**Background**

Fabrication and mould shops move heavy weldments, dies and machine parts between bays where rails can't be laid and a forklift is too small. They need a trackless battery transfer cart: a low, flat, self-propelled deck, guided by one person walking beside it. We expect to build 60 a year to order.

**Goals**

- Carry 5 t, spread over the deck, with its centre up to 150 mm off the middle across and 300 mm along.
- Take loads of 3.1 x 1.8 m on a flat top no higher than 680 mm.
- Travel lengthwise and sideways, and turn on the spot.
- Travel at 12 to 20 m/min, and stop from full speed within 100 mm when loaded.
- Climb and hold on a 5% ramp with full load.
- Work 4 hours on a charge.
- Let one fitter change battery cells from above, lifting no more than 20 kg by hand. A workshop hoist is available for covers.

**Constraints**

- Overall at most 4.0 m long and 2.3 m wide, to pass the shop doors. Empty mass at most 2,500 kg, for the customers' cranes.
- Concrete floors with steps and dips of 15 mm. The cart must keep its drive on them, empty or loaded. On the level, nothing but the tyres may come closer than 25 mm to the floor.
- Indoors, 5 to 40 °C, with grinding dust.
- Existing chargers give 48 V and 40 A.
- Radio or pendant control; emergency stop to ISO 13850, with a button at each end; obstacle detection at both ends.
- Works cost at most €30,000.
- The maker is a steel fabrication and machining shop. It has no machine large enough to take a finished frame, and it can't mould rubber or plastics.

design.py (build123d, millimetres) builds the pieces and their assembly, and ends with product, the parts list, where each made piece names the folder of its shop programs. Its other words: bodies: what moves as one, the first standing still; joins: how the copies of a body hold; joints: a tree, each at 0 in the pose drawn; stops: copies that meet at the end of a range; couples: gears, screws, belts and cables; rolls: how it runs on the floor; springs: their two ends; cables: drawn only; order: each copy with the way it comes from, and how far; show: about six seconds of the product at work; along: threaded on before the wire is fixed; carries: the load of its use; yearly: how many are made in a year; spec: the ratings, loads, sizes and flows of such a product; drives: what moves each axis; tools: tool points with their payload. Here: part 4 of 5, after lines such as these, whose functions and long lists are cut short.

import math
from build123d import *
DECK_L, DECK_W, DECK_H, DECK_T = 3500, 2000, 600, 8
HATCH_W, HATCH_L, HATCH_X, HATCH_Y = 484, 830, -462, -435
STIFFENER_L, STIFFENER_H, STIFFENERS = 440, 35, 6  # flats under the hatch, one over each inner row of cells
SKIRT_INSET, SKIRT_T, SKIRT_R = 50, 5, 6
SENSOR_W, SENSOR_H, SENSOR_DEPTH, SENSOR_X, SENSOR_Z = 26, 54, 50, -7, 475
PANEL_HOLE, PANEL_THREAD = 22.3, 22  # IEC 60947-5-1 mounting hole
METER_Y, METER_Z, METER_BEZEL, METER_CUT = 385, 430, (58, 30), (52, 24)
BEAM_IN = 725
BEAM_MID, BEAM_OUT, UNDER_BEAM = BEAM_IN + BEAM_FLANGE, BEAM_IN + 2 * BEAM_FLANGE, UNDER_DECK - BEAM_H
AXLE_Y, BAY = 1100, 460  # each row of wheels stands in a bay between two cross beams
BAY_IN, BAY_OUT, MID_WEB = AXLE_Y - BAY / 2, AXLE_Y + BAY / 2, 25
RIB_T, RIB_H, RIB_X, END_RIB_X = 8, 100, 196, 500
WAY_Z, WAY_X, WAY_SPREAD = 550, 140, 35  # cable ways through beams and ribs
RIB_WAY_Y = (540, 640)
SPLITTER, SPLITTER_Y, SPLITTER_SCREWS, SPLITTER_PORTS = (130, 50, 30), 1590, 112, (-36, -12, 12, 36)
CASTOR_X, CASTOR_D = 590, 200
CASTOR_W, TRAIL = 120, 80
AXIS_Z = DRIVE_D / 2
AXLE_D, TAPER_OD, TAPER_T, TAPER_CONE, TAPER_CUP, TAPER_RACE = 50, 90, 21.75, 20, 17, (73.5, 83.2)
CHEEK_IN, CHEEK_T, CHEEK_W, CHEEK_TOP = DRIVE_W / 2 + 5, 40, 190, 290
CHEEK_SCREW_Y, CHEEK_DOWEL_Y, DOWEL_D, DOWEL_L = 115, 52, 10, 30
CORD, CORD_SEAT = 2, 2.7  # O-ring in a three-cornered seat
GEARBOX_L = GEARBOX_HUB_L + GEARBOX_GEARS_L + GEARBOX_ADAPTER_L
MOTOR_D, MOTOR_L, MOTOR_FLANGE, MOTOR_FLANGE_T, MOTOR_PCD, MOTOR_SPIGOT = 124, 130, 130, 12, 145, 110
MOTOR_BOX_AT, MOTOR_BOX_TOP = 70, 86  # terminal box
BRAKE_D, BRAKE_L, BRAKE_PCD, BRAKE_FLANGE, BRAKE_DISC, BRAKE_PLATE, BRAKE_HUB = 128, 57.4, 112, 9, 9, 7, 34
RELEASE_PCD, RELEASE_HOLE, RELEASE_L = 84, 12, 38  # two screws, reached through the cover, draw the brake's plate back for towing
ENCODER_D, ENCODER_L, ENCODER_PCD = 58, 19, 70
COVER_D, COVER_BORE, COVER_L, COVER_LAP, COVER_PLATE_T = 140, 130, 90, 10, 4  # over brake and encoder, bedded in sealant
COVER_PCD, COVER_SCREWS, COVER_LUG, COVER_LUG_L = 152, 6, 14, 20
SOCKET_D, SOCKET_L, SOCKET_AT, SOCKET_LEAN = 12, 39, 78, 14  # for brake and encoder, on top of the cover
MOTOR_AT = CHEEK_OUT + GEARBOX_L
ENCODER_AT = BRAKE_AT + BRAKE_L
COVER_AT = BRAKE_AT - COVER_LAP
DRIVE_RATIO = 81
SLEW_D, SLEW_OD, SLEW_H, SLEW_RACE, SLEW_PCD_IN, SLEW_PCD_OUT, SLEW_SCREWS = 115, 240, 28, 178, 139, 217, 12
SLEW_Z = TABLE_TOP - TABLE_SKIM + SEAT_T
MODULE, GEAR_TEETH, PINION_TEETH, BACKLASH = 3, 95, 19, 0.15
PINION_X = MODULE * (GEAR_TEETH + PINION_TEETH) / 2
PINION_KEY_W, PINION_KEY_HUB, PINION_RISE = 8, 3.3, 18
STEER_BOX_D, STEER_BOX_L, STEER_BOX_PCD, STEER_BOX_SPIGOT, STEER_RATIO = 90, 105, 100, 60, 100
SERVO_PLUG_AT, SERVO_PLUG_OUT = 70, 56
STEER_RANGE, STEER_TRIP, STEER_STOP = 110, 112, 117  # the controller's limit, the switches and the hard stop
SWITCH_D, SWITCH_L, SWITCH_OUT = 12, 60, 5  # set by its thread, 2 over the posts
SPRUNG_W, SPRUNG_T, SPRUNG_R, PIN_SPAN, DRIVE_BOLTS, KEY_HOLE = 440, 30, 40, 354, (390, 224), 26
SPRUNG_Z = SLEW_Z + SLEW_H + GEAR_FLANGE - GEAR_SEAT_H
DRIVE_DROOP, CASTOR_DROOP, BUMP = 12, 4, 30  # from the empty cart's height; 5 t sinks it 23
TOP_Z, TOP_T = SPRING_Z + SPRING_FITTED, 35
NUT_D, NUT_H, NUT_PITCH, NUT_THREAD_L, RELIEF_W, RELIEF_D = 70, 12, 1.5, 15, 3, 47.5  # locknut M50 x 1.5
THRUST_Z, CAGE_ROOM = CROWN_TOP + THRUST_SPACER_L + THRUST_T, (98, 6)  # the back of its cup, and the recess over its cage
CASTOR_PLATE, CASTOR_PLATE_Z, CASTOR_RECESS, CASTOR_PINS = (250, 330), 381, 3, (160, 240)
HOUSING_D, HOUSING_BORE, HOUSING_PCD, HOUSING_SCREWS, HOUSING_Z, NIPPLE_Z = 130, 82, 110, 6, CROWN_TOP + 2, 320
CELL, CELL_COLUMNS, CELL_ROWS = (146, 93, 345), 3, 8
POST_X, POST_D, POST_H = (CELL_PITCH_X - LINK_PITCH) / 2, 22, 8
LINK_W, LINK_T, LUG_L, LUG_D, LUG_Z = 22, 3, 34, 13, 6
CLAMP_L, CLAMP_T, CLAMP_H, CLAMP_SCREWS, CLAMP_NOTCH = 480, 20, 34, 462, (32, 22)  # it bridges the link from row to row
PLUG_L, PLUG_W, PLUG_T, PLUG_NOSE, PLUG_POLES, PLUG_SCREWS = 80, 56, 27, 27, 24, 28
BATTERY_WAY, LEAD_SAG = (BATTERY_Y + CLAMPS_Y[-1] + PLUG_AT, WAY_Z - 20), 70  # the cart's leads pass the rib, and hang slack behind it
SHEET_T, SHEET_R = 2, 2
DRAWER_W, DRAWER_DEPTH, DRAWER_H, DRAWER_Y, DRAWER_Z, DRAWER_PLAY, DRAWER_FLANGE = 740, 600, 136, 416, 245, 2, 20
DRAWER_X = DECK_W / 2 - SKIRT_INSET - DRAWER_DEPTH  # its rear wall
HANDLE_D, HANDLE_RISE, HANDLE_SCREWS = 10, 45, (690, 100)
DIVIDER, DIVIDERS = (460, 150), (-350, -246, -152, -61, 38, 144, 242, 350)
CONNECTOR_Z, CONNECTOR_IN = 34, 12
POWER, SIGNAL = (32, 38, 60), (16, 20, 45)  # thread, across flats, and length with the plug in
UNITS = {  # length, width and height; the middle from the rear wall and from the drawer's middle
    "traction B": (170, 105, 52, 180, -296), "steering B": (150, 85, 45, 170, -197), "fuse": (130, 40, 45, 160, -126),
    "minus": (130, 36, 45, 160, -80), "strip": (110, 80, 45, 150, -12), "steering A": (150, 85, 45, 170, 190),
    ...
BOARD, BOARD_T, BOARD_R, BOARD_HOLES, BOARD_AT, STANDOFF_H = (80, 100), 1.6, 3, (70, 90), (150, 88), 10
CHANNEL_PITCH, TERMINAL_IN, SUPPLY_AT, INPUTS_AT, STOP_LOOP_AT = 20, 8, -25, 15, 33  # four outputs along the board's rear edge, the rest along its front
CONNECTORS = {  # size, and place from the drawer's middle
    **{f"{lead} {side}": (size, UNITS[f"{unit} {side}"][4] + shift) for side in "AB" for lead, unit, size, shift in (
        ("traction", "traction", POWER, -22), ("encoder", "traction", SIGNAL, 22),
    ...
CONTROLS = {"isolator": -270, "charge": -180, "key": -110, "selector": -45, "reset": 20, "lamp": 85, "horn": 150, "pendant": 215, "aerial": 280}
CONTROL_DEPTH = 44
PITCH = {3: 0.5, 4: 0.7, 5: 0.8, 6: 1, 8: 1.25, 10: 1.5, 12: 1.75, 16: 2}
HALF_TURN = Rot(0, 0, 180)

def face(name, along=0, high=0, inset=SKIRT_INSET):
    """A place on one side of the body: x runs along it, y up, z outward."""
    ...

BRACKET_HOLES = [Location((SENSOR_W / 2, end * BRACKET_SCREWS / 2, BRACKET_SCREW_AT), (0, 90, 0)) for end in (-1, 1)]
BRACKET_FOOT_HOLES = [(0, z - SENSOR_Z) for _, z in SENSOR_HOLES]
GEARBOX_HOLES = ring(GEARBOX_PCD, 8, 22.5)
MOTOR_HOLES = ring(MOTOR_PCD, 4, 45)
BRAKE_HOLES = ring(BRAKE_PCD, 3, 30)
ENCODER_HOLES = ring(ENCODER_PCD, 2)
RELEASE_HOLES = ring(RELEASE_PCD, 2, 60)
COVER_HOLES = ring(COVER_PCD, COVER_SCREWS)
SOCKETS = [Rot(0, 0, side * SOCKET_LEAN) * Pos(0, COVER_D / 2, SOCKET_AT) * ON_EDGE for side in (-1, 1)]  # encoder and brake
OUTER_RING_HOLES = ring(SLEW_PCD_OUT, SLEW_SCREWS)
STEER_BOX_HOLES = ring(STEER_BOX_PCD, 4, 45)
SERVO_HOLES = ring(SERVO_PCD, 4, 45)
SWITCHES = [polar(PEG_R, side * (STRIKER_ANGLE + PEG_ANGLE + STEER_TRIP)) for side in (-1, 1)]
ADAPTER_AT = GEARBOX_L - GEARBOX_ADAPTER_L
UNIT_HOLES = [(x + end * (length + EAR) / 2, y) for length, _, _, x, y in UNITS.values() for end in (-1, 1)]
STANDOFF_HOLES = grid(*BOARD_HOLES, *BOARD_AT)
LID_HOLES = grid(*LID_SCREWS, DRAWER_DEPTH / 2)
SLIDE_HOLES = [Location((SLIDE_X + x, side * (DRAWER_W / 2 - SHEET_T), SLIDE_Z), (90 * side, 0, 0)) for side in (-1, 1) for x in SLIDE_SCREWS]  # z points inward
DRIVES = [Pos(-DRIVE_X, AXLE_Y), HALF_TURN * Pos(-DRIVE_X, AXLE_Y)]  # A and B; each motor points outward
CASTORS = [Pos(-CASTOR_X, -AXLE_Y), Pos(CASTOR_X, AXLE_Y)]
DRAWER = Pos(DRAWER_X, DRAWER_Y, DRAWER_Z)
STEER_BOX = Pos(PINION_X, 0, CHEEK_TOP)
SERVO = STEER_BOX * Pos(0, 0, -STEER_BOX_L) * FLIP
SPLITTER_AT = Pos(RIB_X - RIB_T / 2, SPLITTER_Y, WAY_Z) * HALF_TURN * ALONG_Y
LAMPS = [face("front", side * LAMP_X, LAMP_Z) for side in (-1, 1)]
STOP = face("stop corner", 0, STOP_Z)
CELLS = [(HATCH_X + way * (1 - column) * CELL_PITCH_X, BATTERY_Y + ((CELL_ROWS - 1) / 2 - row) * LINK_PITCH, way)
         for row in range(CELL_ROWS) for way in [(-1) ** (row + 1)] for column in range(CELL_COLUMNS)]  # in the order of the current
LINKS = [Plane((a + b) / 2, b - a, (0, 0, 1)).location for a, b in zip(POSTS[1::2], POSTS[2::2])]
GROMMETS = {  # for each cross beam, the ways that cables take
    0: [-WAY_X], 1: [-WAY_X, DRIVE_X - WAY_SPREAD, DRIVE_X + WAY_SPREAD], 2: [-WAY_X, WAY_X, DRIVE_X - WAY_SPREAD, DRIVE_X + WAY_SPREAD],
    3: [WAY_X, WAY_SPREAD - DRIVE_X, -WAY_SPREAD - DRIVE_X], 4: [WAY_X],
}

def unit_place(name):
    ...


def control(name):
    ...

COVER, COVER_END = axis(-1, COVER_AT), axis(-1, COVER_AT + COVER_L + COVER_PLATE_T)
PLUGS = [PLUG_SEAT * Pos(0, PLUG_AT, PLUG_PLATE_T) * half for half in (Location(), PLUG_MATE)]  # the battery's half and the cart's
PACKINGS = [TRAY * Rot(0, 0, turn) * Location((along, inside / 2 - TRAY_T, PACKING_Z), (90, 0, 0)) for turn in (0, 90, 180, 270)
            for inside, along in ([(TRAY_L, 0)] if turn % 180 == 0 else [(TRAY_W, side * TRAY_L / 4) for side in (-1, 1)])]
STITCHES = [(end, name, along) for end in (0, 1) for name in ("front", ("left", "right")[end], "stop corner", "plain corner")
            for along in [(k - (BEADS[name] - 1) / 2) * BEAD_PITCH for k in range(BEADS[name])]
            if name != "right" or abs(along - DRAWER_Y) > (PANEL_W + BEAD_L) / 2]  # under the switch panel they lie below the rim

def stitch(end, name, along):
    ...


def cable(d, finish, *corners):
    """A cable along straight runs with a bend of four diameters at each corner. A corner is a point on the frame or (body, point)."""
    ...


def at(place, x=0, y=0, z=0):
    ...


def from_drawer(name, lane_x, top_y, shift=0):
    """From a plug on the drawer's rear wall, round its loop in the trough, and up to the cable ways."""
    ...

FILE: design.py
def tail(name, d, finish):
    """From the back of a connector to the unit or the board in front of it."""
    y, z = DRAWER_Y + CONNECTORS[name][1], DRAWER_Z + CONNECTOR_Z
    low, edge = DRAWER_Z + STANDOFF_H + BOARD_T + 3, DRAWER_X + BOARD_AT[0] - BOARD[0] / 2
    length, _, _, x, _ = UNITS["minus"]
    end = [(edge - 70, y, z), (edge - 20, y, low), (edge + TERMINAL_IN, y, low)] if name.startswith("brake") else [(DRAWER_X + x - length / 2, y, z)]
    return cable(d, finish, (DRAWER_X + CONNECTOR_IN, y, z), *end)


def drive_cables(k):
    """Traction, steering, encoder, brake and both limit switches of unit A or B."""
    side, place, low = "AB"[k], DRIVES[k], CHEEK_TOP - 18

    def feed(name, way, offset, lane_x, drop=0, shift=0):
        x, z = way * WAY_SPREAD + offset, WAY_Z + drop
        entry = [at(place, x, -BAY / 2 + 30, z)]
        y = RIB_WAY_Y[way < 0] + offset if k == 0 else RIB_WAY_Y[0] / 2 + 40 * way + offset
        *start, top = from_drawer(f"{name} {side}", lane_x, y, shift)
        return [*start, (top[0], y, z), (entry[0].X, y, z), *entry]

    def hanging(d, finish, fixed, body, *points):
        """The loop between the cross beam and the unit hangs free."""
        return {**cable(d, finish, *fixed), "through": cable(d, finish, *fixed)["through"] + cable(d, finish, *[(body, at(place, *p)) for p in points])["through"]}

    fork, sprung = f"fork {side}", f"sprung {side}"

    def to_cover(socket, y):
        """Over the shelf and through the cheek's notch, down into a plug on the brake cover."""
        over = (low - AXIS_Z) / math.cos(math.radians(SOCKET_LEAN)) - COVER_D / 2
        return (-16, y, SPRUNG_Z), (-16, y, low), at(COVER * socket, z=over), at(COVER * socket, z=SOCKET_L)

    def under_cover(socket, *points):
        return cable(2.5, "black rubber", *[(fork, at(place * COVER * socket, 0, y, radius - COVER_D / 2)) for y, radius in ((0, COVER_BORE / 2), *points)])

    box, plug_z, brake_back = -MOTOR_AT - MOTOR_BOX_AT, CHEEK_TOP - STEER_BOX_L - SERVO_PLUG_AT, COVER_AT + SOCKET_AT - ENCODER_AT
    return [
        hanging(16, "orange rubber", feed("traction", 1, -7, 280), fork, (-8, 0, SPRUNG_Z), (-8, 0, low), (box, 0, low + 8), (box, 0, AXIS_Z + MOTOR_BOX_TOP)),
        hanging(12, "orange rubber", feed("steering", 1, 8, 290), fork, (12, 8, SPRUNG_Z), (12, 8, low), (12, 165, low), (PINION_X, 165, low - 20),
                (PINION_X, 165, plug_z), (PINION_X, SERVO_PLUG_OUT, plug_z)),
        hanging(7, "green rubber", feed("encoder", -1, -7, 300), fork, *to_cover(SOCKETS[0], -15)),
        hanging(6, "black rubber", feed("brake", -1, 7, 310), fork, *to_cover(SOCKETS[1], 15)),
        under_cover(SOCKETS[0], (0, ENCODER_D / 2)), under_cover(SOCKETS[1], (0, 50), (brake_back, 50)),
        *[hanging(4, "yellow rubber", feed("limits", -1, 0, 320, 2.2 * end, 2.2 * end), sprung, (-60, 20 * end, TOP_Z - 40), (-60, 20 * end, TOP_Z - 65),
                  (x, y, TOP_Z - 65), (x, y, SPRUNG_Z - SWITCH_OUT + SWITCH_L)) for end, (x, y) in zip((-1, 1), SWITCHES)],
        *[tail(f"{name} {side}", d, f"{colour} rubber") for name, d, colour in (
            ("traction", 16, "orange"), ("steering", 12, "orange"), ("encoder", 7, "green"), ("brake", 6, "black"), ("limits", 6, "yellow"))],
    ]


def battery_cables(name, finish, lug, side):
    """From a lug to the battery's plug, and from the cart's plug to the drawer. Plus is the rear pole; minus runs past the ends of the bars."""
    pack, cart = (at(plug, -PLUG_L / 2, -side * PLUG_POLES / 2, PLUG_T / 2) for plug in PLUGS)
    end, x, y, z, lane = at(lug, LUG_L, 0, LUG_Z), WAY_X + 6 * side, BATTERY_WAY[0] - 6 * side, BATTERY_WAY[1], (HATCH_X - CLAMP_L / 2 - BEAM_IN) / 2
    between = [end + (18, 0, 0), pack - (18, 0, 0)] if name == "plus" else [(lane, end.Y, end.Z), (lane, pack.Y, pack.Z)]
    return [cable(9, finish, end, *between, pack),
            cable(9, finish, *from_drawer(name, x, 200 + 6 * side), (x, y, WAY_Z), (-20, y, z - LEAD_SAG), (70 - RIB_X, y, z), (-40 - RIB_X, y, z), cart + (50, 0, 0), cart)]


def end_cables(k):
    """The trunk to one end's junction box, and the leads from it to both lamps, the sensor and the stop button."""
    turn = (HALF_TURN, Location())[k]
    box, skirt = turn * SPLITTER_AT, turn * HALF_TURN
    ports = [at(box, x, -SPLITTER[1] / 2 - 12, SPLITTER[2] / 2) for x in SPLITTER_PORTS]
    inlet, way = at(box, SPLITTER[0] / 2, 0, SPLITTER[2] / 2), at(turn, WAY_X, BAY_OUT + 40, WAY_Z)
    name, y = (("front", 380), ("rear", 460))[k]
    *start, top = from_drawer(name, 100 if k == 0 else 40, y)
    trunk = cable(9, "grey rubber", *start, top, (way.X, y, WAY_Z), way, (inlet.X, (inlet.Y + way.Y) / 2 + math.copysign(35, way.Y), WAY_Z), inlet)

    def lead(port, place, depth, drop):
        behind = at(place, 0, 0, -depth - 45)
        return cable(5, "black rubber", port, (port.X, port.Y, drop), (behind.X, behind.Y, drop), behind, at(place, 0, 0, -depth))

    return [trunk, *[lead(port, skirt * lamp, SKIRT_T + 4, 440) for port, lamp in zip(ports[:2], LAMPS)],
            lead(ports[2], skirt * face("front", SENSOR_X, SENSOR_Z), SKIRT_T + 8, 420), lead(ports[3], skirt * STOP, CONTROL_DEPTH - SHEET_T, 345)]


def meter_cable():
    y, under, back = RIB_WAY_Y[1], UNDER_BEAM - 30, SKIRT_INSET - DECK_W / 2 + 20
    *start, top = from_drawer("meter", 330, y)
    return cable(5, "black rubber", *start, (top[0], y, WAY_Z + 8), (-300, y, WAY_Z + 8), (-BEAM_IN + 60, METER_Y, WAY_Z), (-BEAM_IN + 60, METER_Y, under),
                 (back, METER_Y, under), (back, METER_Y, METER_Z - METER_CUT[1] / 2))


def terminal(name, end=1, across=0):
    """A terminal on top of a unit or of the board, or behind the switch panel: its place and the way its wire leaves."""
    if name in CONTROLS:
        depth = {"lamp": 18, "aerial": 18}.get(name, CONTROL_DEPTH - 14 * (name in ("charge", "horn", "pendant")))
        return at(control(name), across, 0, -depth), Vector(-1, 0, 0)
    if name == "battery":
        return at(DRAWER, CONNECTOR_IN, CONNECTORS["plus"][1], CONNECTOR_Z), Vector(1, 0, 0)
    if name == "board":
        return at(DRAWER * Pos(*BOARD_AT), end * (BOARD[0] / 2 - TERMINAL_IN), across, STANDOFF_H + BOARD_T + 1), Vector(0, 0, 1)
    length, _, height, *_ = UNITS[name]
    return at(unit_place(name), end * (length / 2 - 12), across, height), Vector(0, 0, 1)


def wire(d, finish, start, end):
    """A wire in the drawer, which arches over the units."""
    level = DRAWER_Z + DRAWER_H - 22

    def leg(point, way):
        out = point + way * (4 * d + 2)
        return [point, Vector(point.X, point.Y, level)] if way.Z else [point, out, Vector(out.X, out.Y, level)] if way.X > 0 else [point, out]

    return cable(d, finish, *leg(*start), *reversed(leg(*end)))


def drawer_wires():
    t, (red, black, grey, blue, yellow) = terminal, (f"{colour} rubber" for colour in ("red", "black", "grey", "blue", "yellow"))
    drives = (("traction B", 7), ("steering B", 5), ("steering A", 5), ("traction A", 7))
    return [
        wire(9, red, t("battery"), t("isolator", across=18)), wire(9, red, t("isolator", across=-18), t("fuse", 1, 8)), wire(9, red, t("fuse", -1), t("contactor", -1, -35)),
        wire(9, red, t("contactor", 1, 35), t("plus")), tail("minus", 9, black), tail("front", 9, grey), tail("rear", 9, grey), tail("meter", 5, black),
        wire(3, red, t("contactor", -1, 20), t("precharge", -1, -12)), wire(3, red, t("precharge", 1, 12), t("plus", 1, 10)),
        *[wire(d, red, t("plus", -1, 7 * k - 10), t(name, 1, -28)) for k, (name, d) in enumerate(drives)],
        *[wire(d, black, t("minus", -1, 7 * k - 10), t(name, 1, -14)) for k, (name, d) in enumerate(drives)],
        wire(7, red, t("charge", across=-7), t("aux", 1, 8)), wire(7, red, t("aux", -1, 8), t("fuse", -1, -10)), wire(7, black, t("charge", across=7), t("minus")),
        wire(3, grey, t("charge"), t("plc", 1, -20)),
        wire(3, red, t("contactor", -1, -20), t("aux", -1, -8)), wire(3, red, t("aux", 1, -8), t("key", across=-7)), wire(3, red, t("key", across=7), t("converter", -1, -20)),
        wire(3, black, t("minus", 1, 9), t("converter", -1, -35)), wire(3, red, t("converter", -1, -20), t("strip", 1, 25)), wire(3, black, t("minus", 1, -9), t("strip", -1, -25)),
        wire(5, blue, t("converter", -1, 25), t("strip", 1, -25)),
        *[wire(5, blue, t("strip", 1, 10 * k - 10), t(name, -1, -10)) for k, name in enumerate(("safety", "plc", "receiver"))],
        *[wire(4, blue, t("strip", -1, 5 * k - 20), t(name, 1, -3)) for k, (name, _) in enumerate(drives)],
        wire(4, blue, t("converter", 1, 25), t("lamp")),
        wire(5, yellow, t("strip", -1, 0), t("safety", -1, 10)), wire(5, yellow, t("safety", 1, 15), t("selector", across=7)),
        wire(5, yellow, t("selector", across=-7), t("receiver", 1, 0)), wire(5, yellow, t("selector", across=7), t("pendant", across=-6)),
        wire(3, yellow, t("safety", 1, 0), t("reset", across=7)), wire(3, yellow, t("reset", across=-7), t("contactor", 1, -20)), wire(3, yellow, t("contactor", 1, -35), t("safety", 1, -15)),
        wire(4, blue, t("safety", 1, -8), t("precharge", 1, -12)), wire(4, blue, t("precharge", -1, 12), t("contactor", 1, 0)),
        *[wire(4, yellow, t("safety", -1, 5 * k - 15), t(name, 1, 8)) for k, (name, _) in enumerate(drives)],
        wire(5, blue, t("strip", 1, -30), t("board", 1, SUPPLY_AT)), wire(5, blue, t("safety", 1, 8), t("board", 1, STOP_LOOP_AT)), wire(3, grey, t("safety", -1, 15), t("plc", -1, -25)),
        wire(5, grey, t("plc", -1, 10), t("board", 1, INPUTS_AT)), wire(4, black, t("board", -1, -CHANNEL_PITCH / 2), t("strip", -1, 25)), wire(4, black, t("board", -1, CHANNEL_PITCH / 2), t("horn")),
        wire(4, grey, t("plc", 1, 35), t("receiver", 1, -25)), wire(3, black, t("receiver", -1, 25), t("aerial")),
        wire(4, grey, t("plc", 1, -35), t("selector")), wire(5, grey, t("plc", 1, 0), t("pendant")),
        wire(4, "violet rubber", t("plc", -1, 35), t("traction A", 1, 35)),
        *[wire(4, "violet rubber", t(a, 1, 20), t(b, 1, 30)) for (b, _), (a, _) in zip(drives, drives[1:])],
    ]


# Pieces


def made(name, material, finish, **more):
    return {name: {"folder": name.lower().replace(" ", "_"), "material": material, "finish": finish, **more}}


def standard(code, *names):
    return {name: {"bought": code} for name in names}


def bought(what, *parts):
    """The parts of one unit as sold: name, material, finish, grams and, if it has any, threads."""
    return {name: {"bought": what, "material": material, "finish": finish, "grams": grams, **({"threads": threads[0]} if threads else {})}
            for name, material, finish, grams, *threads in parts}


def threads(size, start, end, points=((0, 0),), male=False, pitch=None):
    return [{"male": male, "d": size, "pitch": pitch or PITCH[size], "from": [x, y, start], "to": [x, y, end]} for x, y in points]


S235, S355, C45, ALLOY, DC01 = "mild steel S235", "structural steel S355", "steel C45", "alloy steel 42CrMo4", "steel DC01"
YELLOW, GREY, BLACK, BRIGHT = "#f5bd00 paint", "#7d8082 paint", "black paint", "blackened steel"
BEARING_STEEL, GROUND = "bearing steel 100Cr6", "ground steel"
BARREL = threads(PANEL_THREAD, -18, 0, male=True, pitch=1.5)
RING_NUT = threads(PANEL_THREAD, -6, 0, pitch=1.5)
WELDED = ("Deck", "Hatch", "Hatch stiffener", "Left skirt", "Right skirt", "End skirt", "Side tube", "End tube", "Corner tube", "Long channel", "Beam cap", "Cross beam",
          "Front rib", "Rear rib", "End rib", "Bay rib", "Gusset", "Side foot", "Side toe guard", "End toe guard", "Corner toe guard", "Castor pad", "Hatch ledge", "Drawer rail", "Rail strap", "Cable trough", "Trough divider")

PIECES = {
    **{name: entry for piece in WELDED for name, entry in made(piece, S235, YELLOW).items()},
    **made("Drive pad", S355, YELLOW),
    **made("Lifting pocket", S235, BLACK), **made("Pocket plate", S235, BLACK), **made("Lifting bar", S355, YELLOW),
    **made("Sensor hood", DC01, "#2a4a96 paint"), **made("Label", "aluminium 5052-H32", "aluminium"), **made("Warning plate", "aluminium 5052-H32", "#e8743b paint"),
    **made("Drive core", "ductile iron", GREY), **made("Drive axle", ALLOY, "steel"),
    **made("Seal spacer", C45, "steel"), **made("Fork cheek", S355, GREY), **made("Ring seat", S355, BRIGHT), **made("Bearing cap", S355, GREY),
    **made("Brake cover", "aluminium 6061-T6", GREY, threads=[{"male": False, "d": SOCKET_D, "pitch": 1, "from": list(at(socket)), "to": list(at(socket, z=(COVER_BORE - COVER_D) / 2))} for socket in SOCKETS]),
    **made("Cover plate", S235, GREY),
    **made("Turntable", S355, GREY), **made("Pinion", ALLOY, BRIGHT), **made("Pinion washer", C45, "zinc steel"), **made("Steering gear", ALLOY, BRIGHT),
    **made("Sprung plate", S355, GREY, threads=threads(SWITCH_D, 0, SPRUNG_T, SWITCHES, pitch=1)),
    **made("Drive top plate", S355, GREY), **made("Castor top plate", S355, BLACK), **made("Guide bush", S355, GREY), **made("Suspension spring", "spring steel", "red paint"),
    **made("Castor spring", "spring steel", "blue paint"), **made("Guide pin", ALLOY, "chrome"), **made("Castor guide pin", ALLOY, "chrome"), **made("Pin washer", C45, "zinc steel"),
    **made("Stop post", C45, "zinc steel"), **made("Cable shelf", S235, "zinc steel"), **made("Pinion guard", DC01, GREY),
    **made("Castor core", S355, BLACK), **made("Inner sleeve", S355, "steel"), **made("Outer sleeve", S355, "zinc steel"),
    **made("Castor axle", C45, BRIGHT), **made("Axle washer", C45, "zinc steel"), **made("Castor leg", S355, BLACK), **made("Castor crown", S355, BLACK),
    **made("Kingpin", ALLOY, "steel"), **made("Thrust spacer", C45, "steel"), **made("Swivel housing", S355, BLACK), **made("Castor plate", S355, BLACK),
    **made("Battery tray", S235, BLACK), **made("Tray rail", S235, BLACK), **made("Battery clamp", "acetal (POM)", "white plastic"), **made("Plug plate", S235, "zinc steel"),
    **made("Drawer", DC01, "light grey paint"), **made("Drawer lid", DC01, "light grey paint"), **made("Drawer lip", DC01, "light grey paint"), **made("Switch panel", DC01, "light grey paint"),
    **made("Output board", "FR4", "green plastic"),

    **standard("ISO7045 M4x8", "Hood screw", "Sensor screw", "Bracket screw", "Slide screw", "Lid screw"), **standard("ISO7045 M4x12", "Junction screw"), **standard("ISO7045 M4x6", "Unit screw"),
    **standard("ISO7045 M3x6", "Board screw"), **standard("ISO4762 M3x8", "Encoder screw"), **standard("ISO4762 M4x10", "Lamp screw"),
    **standard("ISO4762 M6x12", "Handle screw"), **standard("ISO4762 M6x20", "Steering motor screw"), **standard("ISO4762 M6x35", "Plug screw"),
    **standard("ISO4762 M6x25", "Plug plate screw"), **standard("ISO4762 M6x45", "Clamp screw"), **standard("ISO4762 M6x70", "Brake screw"), **standard("ISO4762 M6x110", "Cover screw"),
    **standard("ISO4762 M8x25", "Cap screw", "Motor screw", "Steering reducer screw"), **standard("ISO4762 M8x35", "Inner ring screw"), **standard("ISO4762 M8x55", "Outer ring screw"),
    **standard("ISO4762 M8x70", "Reducer screw"), **standard("ISO4762 M10x35", "Housing screw"), **standard("ISO4762 M12x40", "Post screw"),
    **standard("ISO4762 M16x50", "Cheek screw"), **standard("ISO4762 M16x55", "Drive screw", "Castor screw"),
    **standard("ISO7380 M5x8", "Panel screw"), **standard("ISO7380 M6x12", "Shelf screw", "Guard screw"),
    **standard("ISO10642 M10x25", "Axle screw", "Pinion screw", "Pin screw"), **standard("ISO4017 M8x16", "Terminal bolt"), **standard("ISO4017 M12x30", "Tray bolt"),
    **standard(f"ISO2338 {DOWEL_D}x{DOWEL_L}", "Cheek dowel"), **standard(f"ORING {TAPER_OD}x{CORD}", "O-ring"),
    **standard("CLINCH M4", "Clinch nut"), **standard(f"STANDOFF M3x{STANDOFF_H}", "Standoff"),
    **bought("hexagon weld nut DIN 929 M12", ("Tray nut", S235, YELLOW, 14, threads(12, 0, 10))),
    **bought("MAG filler wire G3Si1, laid as a stitch 100 long", ("Weld bead", S235, YELLOW, 27)),
    **bought("press-on tyre 250 x 120 x 210, polyurethane 95 Shore A on a steel band, 2650 kg at 6 km/h, 3300 kg at 4",
             ("Drive tread", "TPU", "#6e5428 rubber", 1700), ("Drive tyre band", S235, "steel", 2530)),
    **bought("press-on tyre 200 x 120 x 160, polyurethane 75 Shore D on a steel band, 3200 kg", ("Castor tread", "TPU", "#3a3830 rubber", 1340), ("Castor tyre band", S235, "steel", 1940)),
    **bought("parallel key DIN 6885 A 18 x 11 x 100", ("Wheel key", C45, "steel", 149)),
    **bought("shim ring for a bearing's outer ring, 81 x 90 x 1, steel", ("Shim ring", "steel", "steel", 9)),
    **bought("self-locking bearing nut M50 x 1.5", ("Kingpin locknut", "steel", "steel", 160, threads(AXLE_D, 0, NUT_H, pitch=NUT_PITCH))),
    **bought("rotary shaft seal 70 x 90 x 10, type A, nbr", ("Shaft seal", "rubber NBR", "black rubber", 52)),
    **bought("rotary shaft seal 90 x 110 x 12, type A, nbr", ("Swivel seal", "rubber NBR", "black rubber", 75)),
    **bought("wrapped composite bush 40 x 44 x 40", ("Guide liner", "mild steel strip with sintered bronze and PTFE lining", "tin-plated steel", 79)),
    **bought("taper roller bearing 30210, 50 x 90 x 21.75", *[(f"{where} bearing {part}", BEARING_STEEL, GROUND, grams) for where in ("Axle", "Swivel") for part, grams in (("cup", 178), ("cone", 362))]),
    **bought("taper roller bearing 30212, 60 x 110 x 23.75", ("Thrust bearing cup", BEARING_STEEL, GROUND, 290), ("Thrust bearing cone", BEARING_STEEL, GROUND, 590)),
    **bought("ball bearing 6308-2RS, 40 x 90 x 23", ("Wheel bearing outer ring", BEARING_STEEL, GROUND, 420), ("Wheel bearing inner ring", BEARING_STEEL, GROUND, 210)),
    **bought("sealed crossed roller slewing bearing 115 x 240 x 28, tapped outer ring, static 135 kN",
             ("Slewing outer ring", BEARING_STEEL, GROUND, 4000, threads(8, SLEW_H, 0, OUTER_RING_HOLES)), ("Slewing inner ring", BEARING_STEEL, GROUND, 2800)),
    **bought("grease nipple DIN 71412 A, M8 x 1", ("Grease nipple", "steel", "zinc steel", 4, threads(8, -6, 0, male=True, pitch=1))),
    **bought("cycloidal reducer 81:1, 780 N m, 1950 N m peak, 190 x 74, with splined hub and motor flange, greased and sealed",
             ("Traction reducer", "ductile iron", GREY, 7400, threads(8, GEARBOX_L, ADAPTER_AT, MOTOR_HOLES)),
             ("Traction reducer output", "steel", "steel", 6400), ("Traction reducer input", "steel", "steel", 600)),
    **bought("brushless traction motor 48 V, 1.5 kW, 1500 rpm, 10 N m, IP54",
             ("Traction motor", "aluminium", "#9a9da0 paint", 6400,
              threads(6, MOTOR_L, MOTOR_L - 18, BRAKE_HOLES) + threads(6, MOTOR_L - COVER_LAP, MOTOR_L - COVER_LAP - COVER_LUG_L, COVER_HOLES)), ("Traction rotor", "steel", "steel", 3400)),
    **bought("spring-applied brake 16 N m, 24 V, 30 W, bore 20, with flange, release screws and encoder holes",
             ("Brake body", S235, "zinc steel", 2574, threads(3, BRAKE_L, BRAKE_L - 9, ENCODER_HOLES)), ("Brake disc", "steel", "black plastic", 255),
             ("Brake plate", S235, "grey steel", 626, threads(6, BRAKE_FLANGE + BRAKE_DISC + BRAKE_PLATE, BRAKE_FLANGE + BRAKE_DISC, RELEASE_HOLES)),
             ("Release screw", "steel", "zinc steel", 11, threads(6, 0, -RELEASE_L, male=True))),
    **bought("keyed circular connector M12 with its plug, IP67", ("Cover connector", "brass", "chrome", 25, threads(SOCKET_D, (COVER_BORE - COVER_D) / 2, 0, male=True, pitch=1))),
    **bought("rubber blanking plug 12 for a 4 mm wall", ("Cover plug", "rubber", "grey rubber", 1)),
    **bought("hollow-shaft incremental encoder 58 mm, 1024 lines, 5 V", ("Encoder", "aluminium", "#9a9da0 paint", 130), ("Encoder hub", "stainless steel", "steel", 30)),
    **bought("planetary reducer 100:1, 90 flange, 200 N m, 320 N m peak, keyed shaft 25",
             ("Steering reducer", "steel", "#c8321e paint", 3200, threads(8, 0, -16, STEER_BOX_HOLES) + threads(6, -STEER_BOX_L, 15 - STEER_BOX_L, SERVO_HOLES)),
             ("Steering reducer output", "steel", "steel", 650, threads(10, PINION_RISE + 30, PINION_RISE + 8)), ("Steering reducer input", "steel", "steel", 130)),
    **bought("servo motor 48 V, 0.75 kW, 3000 rpm, 2.4 N m, multi-turn absolute encoder", ("Steering motor", "aluminium", BLACK, 1900), ("Steering rotor", "steel", "steel", 950)),
    **bought("inductive proximity switch M12 x 1, flush, 24 V, 4 mm, normally closed",
             ("Limit switch", "brass", "chrome", 30, threads(SWITCH_D, 0, SWITCH_L - 10, male=True, pitch=1))),
    **standard("ISO4035 M12x1", "Limit switch nut"),

    **bought("photoelectric obstacle sensor 24 V, 2 m, IP66, with its bracket",
             ("Obstacle sensor", "ABS", "black plastic", 70, [{"male": False, "d": 4, "pitch": PITCH[4], "from": list(at(hole)), "to": list(at(hole, z=-10))} for hole in BRACKET_HOLES]),
             ("Sensor lens", "acrylic", "#e02020 plastic", 1), ("Sensor lamp", "acrylic", "#30d060 plastic", 1),
             ("Sensor bracket", DC01, "zinc steel", 60, threads(4, 0, SHEET_T, BRACKET_FOOT_HOLES))),
    **bought("oval LED warning lamp 24 V 2 W, red", ("Lamp base", "ABS", "white plastic", 30), ("Lamp lens", "PC", "#b8160c plastic", 35)),
    **bought("guard ring for a 22 mm stop button", ("Stop guard", "ABS", "#f2c418 plastic", 20)),
    **bought("emergency stop button 22 mm, 40 mm head, long barrel, twist release, 2 NC", ("Stop button body", "PA6", "black plastic", 14, BARREL),
             ("Stop button head", "PA6", "#d01c14 plastic", 14), ("Stop button nut", "PA6", "grey plastic", 4, RING_NUT), ("Stop contacts", "PA6", "grey plastic", 28)),
    **bought("battery meter 48 V, snap-in", ("Battery meter", "ABS", "black plastic", 35), ("Meter display", "acrylic", "#9fb4c4 plastic", 1)),
    **bought("self-adhesive reflective tape, 100 wide", ("Reflective tape", "PVC", "#4b78d2 plastic", 12)),
    **bought("junction box with four M12 ports, 24 V 4 A, IP67", ("Junction box", "PA6", "black plastic", 160)),
    **bought("rubber grommet 40 x 32 for an 8 mm wall", ("Grommet", "rubber", "black rubber", 12)),

    **bought("sealed lead-acid traction battery cell 2 V 250 Ah, M8 terminals",
             ("Battery cell", "ABS", "#2f7d3a plastic", 15000, threads(8, CELL[2] + POST_H, CELL[2] + POST_H - 16, [(-POST_X, 0), (POST_X, 0)]))),
    **bought("flexible copper braid link 50 mm2, 93 centres, M8", ("Cell link", "copper", "tin", 55)),
    **bought("self-adhesive EPDM foam pad 360 x 100 x 8", ("Cell packing", "foam", "black rubber", 40)),
    **bought("self-adhesive EPDM foam seal, a frame 598 x 740, 20 wide and 3 thick", ("Lid seal", "foam", "black rubber", 22)),
    **bought("large or penny washer ISO7093 M6, 18 x 1.6, zinc steel", ("Clamp washer", "mild steel", "zinc steel", 2.8)),
    **bought("hardened clamping washer DIN 6340 M12, 35 x 5, zinc steel", ("Tray washer", C45, "zinc steel", 33)),
    **bought("keyed two-pole battery connector 175 A", ("Battery plug", "PC V0", "#2a5fb8 plastic", 150)),
    **bought("crimp cable lug 35 mm2, M8", ("Cable lug", "copper", "tin", 18)),
    **bought("cube fuse 200 A 58 V for an M8 battery terminal", ("Battery fuse", "PA6-GF30 V0", "black plastic", 20)),
    **bought("insulated terminal screw M8 x 25 for a cube fuse", ("Fuse screw", "steel", "zinc steel", 15, threads(8, 0, -25, male=True))),
    **bought("snap-on insulating cover for a cell link, 93 centres", ("Link cover", "PP V0", "black plastic", 9)),
    **bought("insulating boot for a 35 mm2 battery lug", ("Terminal boot", "TPE", "black rubber", 7)),
    **bought("brushless motor controller 48 V, 50 A, 100 A peak, CAN, safe torque off, separate 24 V logic input", ("Traction drive", "aluminium", "aluminium", 1400)),
    **bought("servo drive 48 V, 20 A, 50 A peak, CAN, safe torque off, separate 24 V logic input", ("Steering drive", "aluminium", "black paint", 750)),
    **bought("fuse 150 A 80 V in its holder", ("Main fuse", "PA6-GF30 V0", "black plastic", 220)),
    **bought("covered fuse block 58 V with a common stud, 2 x 80 A and 2 x 30 A", ("Drive fuses", "PA6-GF30 V0", "black plastic", 300)),
    **bought("covered fuse block 58 V, 6 A and 60 A", ("Control fuses", "PA6-GF30 V0", "black plastic", 120)),
    **bought("covered bus bar 250 A", ("Bus bar", "PA6-GF30 V0", "black plastic", 280)),
    **bought("terminal strip, 24 ways, with 5 A fuses", ("Terminal strip", "PA6 V0", "grey plastic", 300)),
    **bought("DC contactor 200 A 48 V, coil 24 V 12 W, with mirror contact", ("Main contactor", "PA6-GF30 V0", "black plastic", 750)),
    **bought("precharge relay 48 V with a 22 ohm 50 W resistor and a coil output at 90%", ("Precharge unit", "aluminium", "aluminium", 130)),
    **bought("DC-DC converter 48 V to 24 V, 200 W", ("Converter", "aluminium", "aluminium", 600)),
    **bought("two-channel safety relay 24 V, monitored reset, four 6 A contacts", ("Safety relay", "PC V0", "yellow plastic", 260)),
    **bought("PLC 24 V, 14 inputs, 10 outputs, CAN", ("PLC", "PC V0", "dark grey plastic", 420)),
    **bought("radio control receiver 24 V, 433 MHz, with two stop relays", ("Radio receiver", "PC V0", "orange plastic", 450)),
    **{name: entry for word, (size, *_), rating, grams in (("Power", POWER, "inserts from 8 x 30 A to 1 x 200 A", 150), ("Signal", SIGNAL, "12 x 4 A", 30)) for name, entry in bought(
        f"keyed bulkhead connector M{size} x 1.5 with its plug, {rating}, IP67", (f"{word} connector", "zinc", "chrome", grams, threads(size, -CONNECTOR_IN, 0, male=True, pitch=1.5)),
        (f"{word} connector nut", "brass", "chrome", grams / 10, threads(size, 0, 5, pitch=1.5))).items()},
    **bought("ball-bearing drawer slide 53 x 600, full extension, with end stops and lock-out, 100 kg a pair",
             ("Outer slide", "zinc steel", "zinc steel", 760), ("Middle slide", "zinc steel", "zinc steel", 900), ("Inner slide", "zinc steel", "zinc steel", 500)),
    **bought("bow handle 10 x 100, M6", ("Drawer handle", "stainless steel", "steel", 100, threads(6, 0, 12, [(0, side * HANDLE_SCREWS[1] / 2) for side in (-1, 1)]))),
    **bought("battery isolator switch 48 V 200 A", ("Isolator handle", "PA6", "red plastic", 45, BARREL), ("Isolator", "PA6-GF30 V0", "black plastic", 190)),
    **bought("charging socket 48 V 40 A with pilot contact", ("Charge socket", "PA6 V0", "black plastic", 70, BARREL)),
    **bought("key switch 22 mm, 2 positions, 1 NO, 6 A", ("Key switch", "zinc", "chrome", 36, BARREL), ("Key contacts", "PA6", "grey plastic", 20)),
    **bought("selector switch 22 mm, 2 positions, 3 changeover contacts", ("Mode selector", "PA6", "black plastic", 16, BARREL), ("Selector contacts", "PA6", "grey plastic", 20)),
    **bought("push button 22 mm, blue, 1 NO", ("Reset button", "PA6", "blue plastic", 14, BARREL), ("Reset contacts", "PA6", "grey plastic", 20)),
    **bought("signal lamp 22 mm, LED, 24 V, green", ("Power lamp", "PC", "green plastic", 16, BARREL)),
    **bought("panel horn 22 mm, 24 V 2 W, 85 dB", ("Horn", "ABS", "black plastic", 22, BARREL)),
    **bought("pendant socket, 12 poles, 24 V", ("Pendant socket", "zinc", "chrome", 45, BARREL)),
    **bought("stub aerial 433 MHz", ("Aerial", "TPE", "black plastic", 40, BARREL)),
    **bought("fixing nut M22 x 1.5", ("Panel nut", "PA6", "grey plastic", 4, RING_NUT)),
}

# Bodies, joins and the order of assembly

PER_UNIT = {  # copies in one drive unit, castor or end, where there is more than one
    "Fork cheek": 2, "Shaft seal": 2, "Axle bearing cup": 2, "Axle bearing cone": 2, "O-ring": 2, "Cap screw": 4, "Reducer screw": len(GEARBOX_HOLES), "Motor screw": 4,
    "Brake screw": 3, "Release screw": 2, "Encoder screw": 2, "Cover connector": 2, "Cover plug": 2, "Cover screw": COVER_SCREWS,
    "Cheek dowel": 4, "Cheek screw": 4, "Stop post": 3, "Post screw": 3, "Shelf screw": 2, "Guard screw": 2,
    "Steering reducer screw": 4, "Steering motor screw": 4, "Inner ring screw": SLEW_SCREWS, "Outer ring screw": SLEW_SCREWS, "Limit switch": 2, "Limit switch nut": 2, "Drive screw": 4,
    "Guide bush": 8, "Guide liner": 16, "Suspension spring": 4, "Castor spring": 4, "Guide pin": 4, "Castor guide pin": 4, "Pin washer": 8, "Pin screw": 8,
    "Wheel bearing outer ring": 2, "Wheel bearing inner ring": 2, "Outer sleeve": 2, "Castor leg": 2, "Housing screw": HOUSING_SCREWS, "Castor screw": 4,
    "Side tube": 2, "End tube": 2, "Corner tube": 4, "Long channel": 2, "End rib": 4, "Bay rib": 3, "Gusset": 3, "Side foot": 2, "Corner toe guard": 2, "Lifting pocket": 2, "Pocket plate": 4, "Beam cap": 2, "Lifting bar": 2,
    "Hood screw": 4, "Sensor screw": 2, "Bracket screw": 2, "Lamp base": 2, "Lamp lens": 2, "Lamp screw": 4, "Reflective tape": 4, "Junction screw": 2, "Tray nut": 3,
}
MOUNTS = (  # body, joint, plates, pin, spring and droop
    ("sprung", "suspension", "Sprung plate", "Drive top plate", "Guide pin", "Suspension spring", DRIVE_DROOP),
    ("castor mount", "castor suspension", "Castor plate", "Castor top plate", "Castor guide pin", "Castor spring", CASTOR_DROOP),
)
UP, DOWN = Vector(0, 0, 1), Vector(0, 0, -1)
RIGHT, BACK = Vector(1, 0, 0), Vector(0, 1, 0)


def of(k, *names):
    """The copies of these pieces in the first or second unit."""
    return [f"{name}-{k * PER_UNIT.get(name, 1) + n + 1}" for name in names for n in range(PER_UNIT.get(name, 1))]


def of_mount(k, mount, *names):
    """The copies of these suspension pieces over one side's drive (0) or castor (1)."""
    return [copy for name in names for half in [PER_UNIT[name] // 2] for copy in of(k, name)[mount * half:(mount + 1) * half]]


def numbered(name, count):
    return [f"{name}-{n + 1}" for n in range(count)]


CLINCHED = numbered("Standoff", len(STANDOFF_HOLES)) + numbered("Clinch nut", len(UNIT_HOLES + LID_HOLES + SLIDE_HOLES))


def put(names, way=None, travel=0, **more):
    return {"put": [names] if isinstance(names, str) else names, **({"from": list(way), "travel": travel} if way else {}), **more}


def group(name, *steps):
    return {"group": name, "steps": list(steps)}


def pairs(first, second, how):
    """Joins copy for copy, or each of the first to a single second."""
    return [[a, b, how] for a, b in zip(first, second * len(first) if len(second) == 1 else second)]


def unit_bodies(k):
    side, posts, screws = "AB"[k], of(k, "Stop post"), of(k, "Post screw")
    return {
        f"sprung {side}": of(k, "Sprung plate", "Steering gear", "Slewing outer ring", "Outer ring screw", "Limit switch", "Limit switch nut")
        + of_mount(k, 0, "Guide bush", "Guide liner") + [posts[2], screws[2]],
        f"fork {side}": of(k, "Turntable", "Ring seat", "Fork cheek", "Cheek dowel", "Cheek screw", "Cable shelf", "Shelf screw", "Pinion guard", "Guard screw", "Slewing inner ring", "Inner ring screw", "Shaft seal",
                           "Axle bearing cup", "Shim ring", "O-ring", "Bearing cap", "Cap screw", "Traction reducer", "Reducer screw", "Traction motor", "Motor screw", "Brake body",
                           "Brake plate", "Brake screw", "Release screw", "Encoder", "Encoder screw", "Brake cover", "Cover connector", "Cover plate", "Cover plug", "Cover screw",
                           "Steering reducer", "Steering reducer screw", "Steering motor", "Steering motor screw") + posts[:2] + screws[:2],
        f"wheel {side}": of(k, "Drive tread", "Drive tyre band", "Drive core", "Drive axle", "Wheel key", "Seal spacer", "Axle bearing cone", "Traction reducer output"),
        f"traction rotor {side}": of(k, "Traction rotor", "Traction reducer input", "Brake disc", "Encoder hub"),
        f"pinion {side}": of(k, "Pinion", "Steering reducer output", "Pinion washer", "Pinion screw"),
        f"steering rotor {side}": of(k, "Steering rotor", "Steering reducer input"),
        f"castor mount {side}": of(k, "Castor plate", "Swivel housing", "Housing screw", "Thrust bearing cup", "Swivel bearing cup", "Swivel seal", "Grease nipple")
        + of_mount(k, 1, "Guide bush", "Guide liner"),
        f"castor fork {side}": of(k, "Castor crown", "Castor leg", "Kingpin", "Thrust spacer", "Thrust bearing cone", "Swivel bearing cone", "Kingpin locknut", "Castor axle",
                                  "Axle washer", "Axle screw", "Inner sleeve", "Outer sleeve", "Wheel bearing inner ring"),
        f"castor wheel {side}": of(k, "Castor tread", "Castor tyre band", "Castor core", "Wheel bearing outer ring"),
    }


def unit_joints(k):
    side, drive, castor = "AB"[k], DRIVES[k], CASTORS[k]

    def hinge(name, on, moves, point, way, **more):
        return {"name": f"{name} {side}", "type": "hinge", "on": on if on == "frame" else f"{on} {side}", "moves": f"{moves} {side}", "at": list(point), "axis": list(way), **more}

    return [
        {**hinge("suspension", "frame", "sprung", at(drive, z=SPRUNG_Z), UP, range=[-DRIVE_DROOP, BUMP]), "type": "slide"},
        hinge("steer", "sprung", "fork", at(drive, z=SLEW_Z), UP, range=[-STEER_RANGE, STEER_RANGE]),
        hinge("drive", "fork", "wheel", at(drive, z=AXIS_Z), RIGHT),
        hinge("traction rotor", "fork", "traction rotor", at(drive, -MOTOR_AT, 0, AXIS_Z), RIGHT),
        hinge("pinion", "fork", "pinion", at(drive * STEER_BOX), UP),
        hinge("steering rotor", "fork", "steering rotor", at(drive * SERVO), UP),
        {**hinge("castor suspension", "frame", "castor mount", at(castor, z=CASTOR_PLATE_Z), UP, range=[-CASTOR_DROOP, BUMP]), "type": "slide"},
        hinge("swivel", "castor mount", "castor fork", at(castor, z=THRUST_Z), UP),
        hinge("castor wheel", "castor fork", "castor wheel", at(castor, 0, TRAIL, CASTOR_D / 2), RIGHT),
    ]


def unit_couples(k):
    side = "AB"[k]
    return [
        {"follows": f"traction rotor {side}", "drive": f"drive {side}", "ratio": DRIVE_RATIO, "between": of(k, "Traction reducer input", "Traction reducer output"), "unit": True},
        {"follows": f"pinion {side}", "drive": f"steer {side}", "ratio": GEAR_TEETH / PINION_TEETH, "between": of(k, "Pinion", "Steering gear")},
        {"follows": f"steering rotor {side}", "drive": f"pinion {side}", "ratio": STEER_RATIO, "between": of(k, "Steering reducer input", "Steering reducer output"), "unit": True},
    ]


def unit_joins(k):
    def joined(how, *names):
        return [join for a, b in zip(names[::2], names[1::2]) for join in pairs(of(k, a), of(k, b), how)]

    cheeks = of(k, "Fork cheek")
    return [
        *joined("press", "Drive tyre band", "Drive core", "Castor tyre band", "Castor core"),
        *joined("press", "Drive core", "Drive axle", "Axle bearing cone", "Drive axle", "Wheel key", "Drive axle", "Shaft seal", "Fork cheek"),
        *joined("press", "Kingpin", "Castor crown", "Thrust bearing cup", "Swivel housing", "Swivel bearing cup", "Swivel housing", "Swivel seal", "Swivel housing",
                "Wheel bearing outer ring", "Castor core"),
        *pairs(of(k, "Guide liner"), [bush for bush in of(k, "Guide bush") for _ in range(2)], "press"),  # a wrapped bush springs into its H7 bore
        *[join for mount, (_, _, sprung, top, pin, *_) in enumerate(MOUNTS)
          for join in pairs(of_mount(k, mount, "Guide bush"), of(k, sprung), "weld") + pairs(of(k, pin), of(k, top), "press")],
        *joined("snap", "Cover plug", "Cover plate"),
        *pairs(of(k, "Cheek dowel"), [cheek for cheek in cheeks for _ in range(2)], "press"),  # a light drive fit, m6 in H7
        *joined("weld", "Castor leg", "Castor crown"),  # MAG fillets on both sides
    ]


def body_joins():
    # MAG fillets on the frame and stitches along the deck, lip and rim; only the beads on top of the rim are drawn
    deck, beams = ["Deck-1"], numbered("Cross beam", 5)
    joins = [
        *[[*deck, piece, "weld"] for piece in beams + numbered("Front rib", 2) + numbered("Rear rib", 2)],
        *pairs(numbered("Hatch ledge", 2), ["Long channel-1", "Front rib-1"], "weld"),
        *[join for channel in of(1, "Long channel") for join in pairs(numbered("Rail strap", 2), [channel], "weld")],
        *[join for ribs, ends in (("Front rib", beams[1:3]), ("Rear rib", beams[2:4])) for beam in ends for join in pairs(numbered(ribs, 2), [beam], "weld")],
        *pairs(numbered("Drawer rail", 2), numbered("Rail strap", 2), "weld"), *pairs(numbered("Drawer rail", 2), ["Right skirt-1"], "weld"),
        *pairs([*numbered("Drawer rail", 2), "Rear rib-1", *numbered("Trough divider", len(DIVIDERS))], ["Cable trough-1"], "weld"),
        *pairs(numbered("Hatch ledge", 2), deck, "weld"),  # in a bevel that is dressed flush for the hatch
        *pairs(of(0, "Tray nut"), beams[1:2], "weld"), *pairs(of(1, "Tray nut"), beams[2:3], "weld"),
        *pairs(numbered("Hatch stiffener", STIFFENERS), ["Hatch-1"], "weld"), ["Switch panel-1", "Drawer-1", "weld"],  # all round, against dust
        ["Drawer lip-1", "Drawer-1", "weld"], ["Drawer lip-1", "Switch panel-1", "weld"],
        *pairs(numbered("Weld bead", len(STITCHES)), [{"left": "Left skirt-1", "right": "Right skirt-1"}.get(name, f"End skirt-{end + 1}") for end, name, _ in STITCHES], "weld"),
    ]
    for k, side_skirt in enumerate(("Left skirt-1", "Right skirt-1")):
        (inner, outer), end_skirt, bay = of(k, "Long channel"), of(k, "End skirt"), (beams[3:], beams[1::-1])[k]
        floors, roofs = of(k, "Pocket plate")[::2], of(k, "Pocket plate")[1::2]
        joins += [
            *[[*deck, piece, "weld"] for piece in of(k, "Long channel", "End rib", "Bay rib", "End skirt") + roofs + [side_skirt]],
            [inner, outer, "weld"], *pairs(beams, [inner], "weld"), *pairs(of(k, "End rib"), bay[1:], "weld"),
            *[join for beam in bay for join in pairs(of(k, "Bay rib", "Drive pad") + of(1 - k, "Castor pad"), [beam], "weld")],
            *pairs(of(k, "Drive pad", "Castor pad"), [inner], "weld"), *pairs(of(k, "Drive pad") + of(1 - k, "Castor pad"), of(k, "Bay rib")[::2], "weld"),
            *pairs(of(k, "Beam cap"), [inner], "weld"), *pairs(of(k, "Beam cap", "Gusset", "Side foot", "Lifting pocket", "Pocket plate"), [outer], "weld"),
            *pairs(of(k, "Gusset", "Side foot", "Side tube") + floors, [side_skirt], "weld"),
            *pairs(of(k, "Side toe guard", "End toe guard", "Corner toe guard"), [of(k, "Side tube")[1], of(k, "End tube")[1], *of(k, "Corner tube")[1::2]], "weld"),
            *[join for plates in (floors, roofs) for join in pairs(of(k, "Lifting pocket", "Lifting bar"), 2 * plates, "weld")],
            *pairs(of(k, "End tube", "Corner tube") + of(1 - k, "End rib") + ["Left skirt-1", "Right skirt-1"], end_skirt, "weld"),
        ]
    return joins


def fitting_joins():
    walls = [f"Cross beam-{k + 1}" for k, ways in GROMMETS.items() for _ in ways] + [rib for rib in numbered("Rear rib", 2) for _ in RIB_WAY_Y] + ["Front rib-1"]
    tapes = [skirt for ends in (("End skirt-1", "Left skirt-1"), ("End skirt-2", "Right skirt-1")) for skirt in ends for _ in range(2)]
    return [
        *pairs(numbered("Grommet", len(walls)), walls, "snap"), ["Battery meter-1", "Left skirt-1", "snap"], ["Battery plug-2", "Battery plug-1", "snap"],
        *pairs(numbered("Reflective tape", 8), tapes, "glue"), *pairs(numbered("Label", 5), [*numbered("End skirt", 2), "Left skirt-1", *numbered("Sensor hood", 2)], "glue"),
        ["Warning plate-1", "Right skirt-1", "glue"],
        *pairs(CLINCHED, ["Drawer-1"], "press"),  # the sheet flows into their grooves
        ["Lid seal-1", "Drawer lid-1", "glue"],
        *pairs(numbered("Tray rail", 2), ["Battery tray-1"], "weld"),  # MAG stitches outside, between the tapped holes
        *pairs(numbered("Link cover", len(LINKS)) + numbered("Terminal boot", 2), numbered("Cell link", len(LINKS)) + numbered("Cable lug", 2), "snap"),
        *pairs(numbered("Battery cell", len(CELLS)), ["Battery tray-1"], "rests"), *pairs(numbered("Cell packing", len(PACKINGS)), ["Battery tray-1"], "glue"),
        *pairs(["Hatch-1"] * 4, ["Hatch ledge-1", "Hatch ledge-2", "Cross beam-2", "Cross beam-3"], "rests"),
    ]


def body_order():
    """The body is welded upside down, on its deck."""
    steps = [put("Deck-1"), put("Cross beam-3", DOWN, 200), put(numbered("Front rib", 2), -BACK, 100), put(numbered("Rear rib", 2), DOWN, 200),
             put("Cross beam-2", -BACK, 100), put("Cross beam-4", BACK, 100), put(["Cross beam-1", "Cross beam-5"], DOWN, 200)]
    for k, out in enumerate((-1, 1)):
        steps += [put(of(k, "End rib"), BACK * -out, 100), *[put(channel, DOWN, 250) for channel in of(k, "Long channel")]]
    steps += [put(numbered("Bay rib", 6), DOWN, 250), put(numbered("Drive pad", 2) + numbered("Castor pad", 2), DOWN, 250),
              put(numbered("Hatch ledge", 2), DOWN, 250), put(numbered("Beam cap", 4), DOWN, 250), put(numbered("Gusset", 6), DOWN, 450), put(numbered("Side foot", 4), DOWN, 550),
              put(numbered("Pocket plate", 8)[1::2], DOWN, 250), put(numbered("Lifting pocket", 4), DOWN, 250), put(numbered("Lifting bar", 4), DOWN, 250),
              put(numbered("Pocket plate", 8)[::2], DOWN, 100), put(numbered("Rail strap", 2), DOWN, 200),
              put(numbered("Drawer rail", 2), DOWN, 100), group("trough", put("Cable trough-1"), put(numbered("Trough divider", len(DIVIDERS)), UP, 50)), put("@trough", DOWN, 300),
              *[put(of(k, "Tray nut"), path=[[0, 0, 25], [0, inward, 0], [0, 0, -200]]) for k, inward in enumerate((70, -70))],
              put(["Left skirt-1", "Right skirt-1"], DOWN, 450), put(numbered("End skirt", 2), DOWN, 450)]
    for k, out in enumerate((-1, 1)):
        steps += [put(of(k, "Side tube"), RIGHT * out, 100), put(of(k, "End tube"), BACK * out, 100)]
    for k, out in enumerate((-1, 1)):
        corners = of(k, "Corner tube")
        steps += [put(corners[:2], (RIGHT + BACK).normalized() * out, 100), put(corners[2:], (BACK - RIGHT).normalized() * out, 100)]
    steps += [put(numbered("Side toe guard", 2) + numbered("End toe guard", 2), DOWN, 150), put(numbered("Corner toe guard", 4), DOWN, 150)]
    beads = {}
    for bead, (end, name, _) in zip(numbered("Weld bead", len(STITCHES)), STITCHES):
        beads.setdefault((end, name), []).append(bead)
    return steps + [put(row, path=[[0, 0, 10], list(at(stitch(*side, 0), z=100) - at(stitch(*side, 0)))]) for side, row in beads.items()]


def sprung_plate_steps(k, mount):
    """The bushes are welded in, bored in one set-up, and lined."""
    liners = of_mount(k, mount, "Guide liner")
    return [put(of(k, MOUNTS[mount][2])), put(of_mount(k, mount, "Guide bush"), UP, 50), put(liners[::2], DOWN, 50), put(liners[1::2], UP, 50)]


def top_plate_steps(k, mount):
    """The end washers shut the springs in, so that a wheel is fitted as one unit."""
    *_, top, pin, spring, _ = MOUNTS[mount]
    name = f"{top.lower()} {'AB'[k]}"
    return [put(of(k, spring), UP, 120), group(name, put(of(k, top)), put(of(k, pin), UP, 210)),
            put(f"@{name}", UP, 180), put(of_mount(k, mount, "Pin washer"), DOWN, 20), put(of_mount(k, mount, "Pin screw"), DOWN, 30)]


def drive_order(k):
    side, out = "AB"[k], RIGHT * (2 * k - 1)  # out is the way that the motor points
    cheeks, cups, seals, cones, cords, dowels, posts, screws = (
        of(k, name) for name in ("Fork cheek", "Axle bearing cup", "Shaft seal", "Axle bearing cone", "O-ring", "Cheek dowel", "Stop post", "Post screw"))
    ways, socket_ways = (out, -out), [at(DRIVES[k] * COVER * socket, z=1) - at(DRIVES[k] * COVER * socket) for socket in SOCKETS]
    return [
        group(f"wheel {side}", put(of(k, "Drive core")), put(of(k, "Drive tread", "Drive tyre band"), out, 130)),
        *[group(f"cheek {side}{n + 1}", put(cheeks[n]), put(seals[n], -ways[n], 20), put(dowels[2 * n:2 * n + 2], UP, 40)) for n in (0, 1)],
        group(f"cover {side}", put(of(k, "Brake cover")), *[put(copy, way, 20) for copy, way in zip(of(k, "Cover connector"), socket_ways)]),
        group(f"sprung plate {side}", *sprung_plate_steps(k, 0), put(posts[2], DOWN, 20), put(screws[2], DOWN, 60)),
        group(f"drive unit {side}",
              put(of(k, "Drive axle")), put(of(k, "Wheel key"), UP, 30), put(f"@wheel {side}", -out, 170), put(of(k, "Seal spacer"), -out, 50),
              *[step for n in (0, 1) for step in (put(f"@cheek {side}{n + 1}", ways[n], 80), put(cones[n], ways[n], 70), put(cups[n], ways[n], 70))],
              put(of(k, "Cable shelf"), UP, 40), put(of(k, "Shelf screw"), UP, 50), put(of(k, "Turntable"), UP, 40), put(of(k, "Cheek screw"), DOWN, 60),
              put(posts[:2], UP, 20), put(screws[:2], UP, 60), put(cords[0], out, 70),
              put(of(k, "Traction reducer", "Traction reducer output", "Traction reducer input"), out, 50), put(of(k, "Reducer screw"), out, 80),
              put(of(k, "Shim ring"), -out, 30), put(cords[1], -out, 30), put(of(k, "Bearing cap"), -out, 40), put(of(k, "Cap screw"), -out, 30),
              put(of(k, "Traction motor", "Traction rotor"), out, 50), put(of(k, "Motor screw"), out, 30),
              put(of(k, "Brake body", "Brake plate", "Brake disc", "Release screw"), out, 90), put(of(k, "Brake screw"), out, 80),
              put(of(k, "Encoder", "Encoder hub"), out, 30), put(of(k, "Encoder screw"), out, 15),
              put(f"@cover {side}", out, 100), put(of(k, "Cover plate"), out, 20), put(of(k, "Cover screw"), out, 120), put(of(k, "Cover plug"), out, 15),
              put(of(k, "Steering reducer", "Steering reducer output", "Steering reducer input"), DOWN, 60), put(of(k, "Steering reducer screw"), UP, 40),
              put(of(k, "Steering motor", "Steering rotor"), DOWN, 50), put(of(k, "Steering motor screw"), DOWN, 30),
              put(of(k, "Pinion"), UP, 50), put(of(k, "Pinion washer"), UP, 20), put(of(k, "Pinion screw"), UP, 30), put(of(k, "Pinion guard"), UP, 50), put(of(k, "Guard screw"), UP, 50),
              put(of(k, "Ring seat"), UP, 20), put(of(k, "Slewing inner ring", "Slewing outer ring"), UP, 50), put(of(k, "Inner ring screw"), UP, 50), put(of(k, "Steering gear"), UP, 50),
              put(f"@sprung plate {side}", UP, 60), put(of(k, "Outer ring screw"), UP, 70),
              put(of(k, "Limit switch"), UP, 40), put(of(k, "Limit switch nut"), UP, 40), *top_plate_steps(k, 0)),
        put(f"@drive unit {side}", DOWN, 560), put(of(k, "Drive screw"), DOWN, 260),
    ]


def castor_order(k):
    side = "AB"[k]
    outer, inner = of(k, "Wheel bearing outer ring"), of(k, "Wheel bearing inner ring")
    return [
        group(f"castor wheel {side}", put(of(k, "Castor core")), put(of(k, "Castor tread", "Castor tyre band"), RIGHT, 130), put([outer[0], inner[0]], -RIGHT, 40),
              put(of(k, "Inner sleeve"), RIGHT, 110), put([outer[1], inner[1]], RIGHT, 40), *[put(copy, way, 30) for copy, way in zip(of(k, "Outer sleeve"), (-RIGHT, RIGHT))]),
        group(f"housing {side}", put(of(k, "Swivel housing")), put(of(k, "Thrust bearing cup"), DOWN, 50), put(of(k, "Thrust bearing cone"), DOWN, 50),
              put(of(k, "Swivel seal"), DOWN, 20), put(of(k, "Swivel bearing cup"), UP, 70), put(of(k, "Grease nipple"), -BACK, 15)),
        group(f"castor plate {side}", *sprung_plate_steps(k, 1)),
        group(f"castor {side}", put(of(k, "Castor crown")), put(of(k, "Castor leg"), DOWN, 30), put(of(k, "Kingpin"), DOWN, 200),
              put(of(k, "Thrust spacer"), UP, 150), put(f"@housing {side}", UP, 150), put(of(k, "Swivel bearing cone"), UP, 70), put(of(k, "Kingpin locknut"), UP, 50),
              put(f"@castor plate {side}", UP, 30), put(of(k, "Housing screw"), UP, 50), *top_plate_steps(k, 1), put(f"@castor wheel {side}", DOWN, 160),
              put(of(k, "Castor axle"), -RIGHT, 180), put(of(k, "Axle washer"), RIGHT, 15), put(of(k, "Axle screw"), RIGHT, 35)),
        put(f"@castor {side}", DOWN, 580), put(of(k, "Castor screw"), DOWN, 200),
    ]


def end_order(k):
    sign = 2 * k - 1
    out, corner, tapes = BACK * sign, (RIGHT + BACK).normalized() * sign, of(k, "Reflective tape")
    return [
        put(of(k, "Obstacle sensor", "Sensor lens", "Sensor lamp", "Sensor bracket"), out, 30), put(of(k, "Sensor screw"), -out, 20), put(of(k, "Bracket screw"), -RIGHT * sign, 20),
        put(of(k, "Sensor hood"), out, 70), put(of(k, "Hood screw"), out, 15), put(f"Label-{k + 4}", UP, 10),
        *[put([base, lens], out, 20) for base, lens in zip(of(k, "Lamp base"), of(k, "Lamp lens"))], put(of(k, "Lamp screw"), out, 15),
        put(of(k, "Stop guard"), corner, 20), put(of(k, "Stop button body", "Stop button head"), corner, 60), put(of(k, "Stop button nut"), -corner, 20),
        put(of(k, "Stop contacts"), -corner, 15), put(of(k, "Label"), corner, 10), put(tapes[:2], out, 10), put(tapes[2:], RIGHT * sign, 10),
        put(of(k, "Junction box"), DOWN, 150), put(of(k, "Junction screw"), RIGHT * sign, 45),
    ]
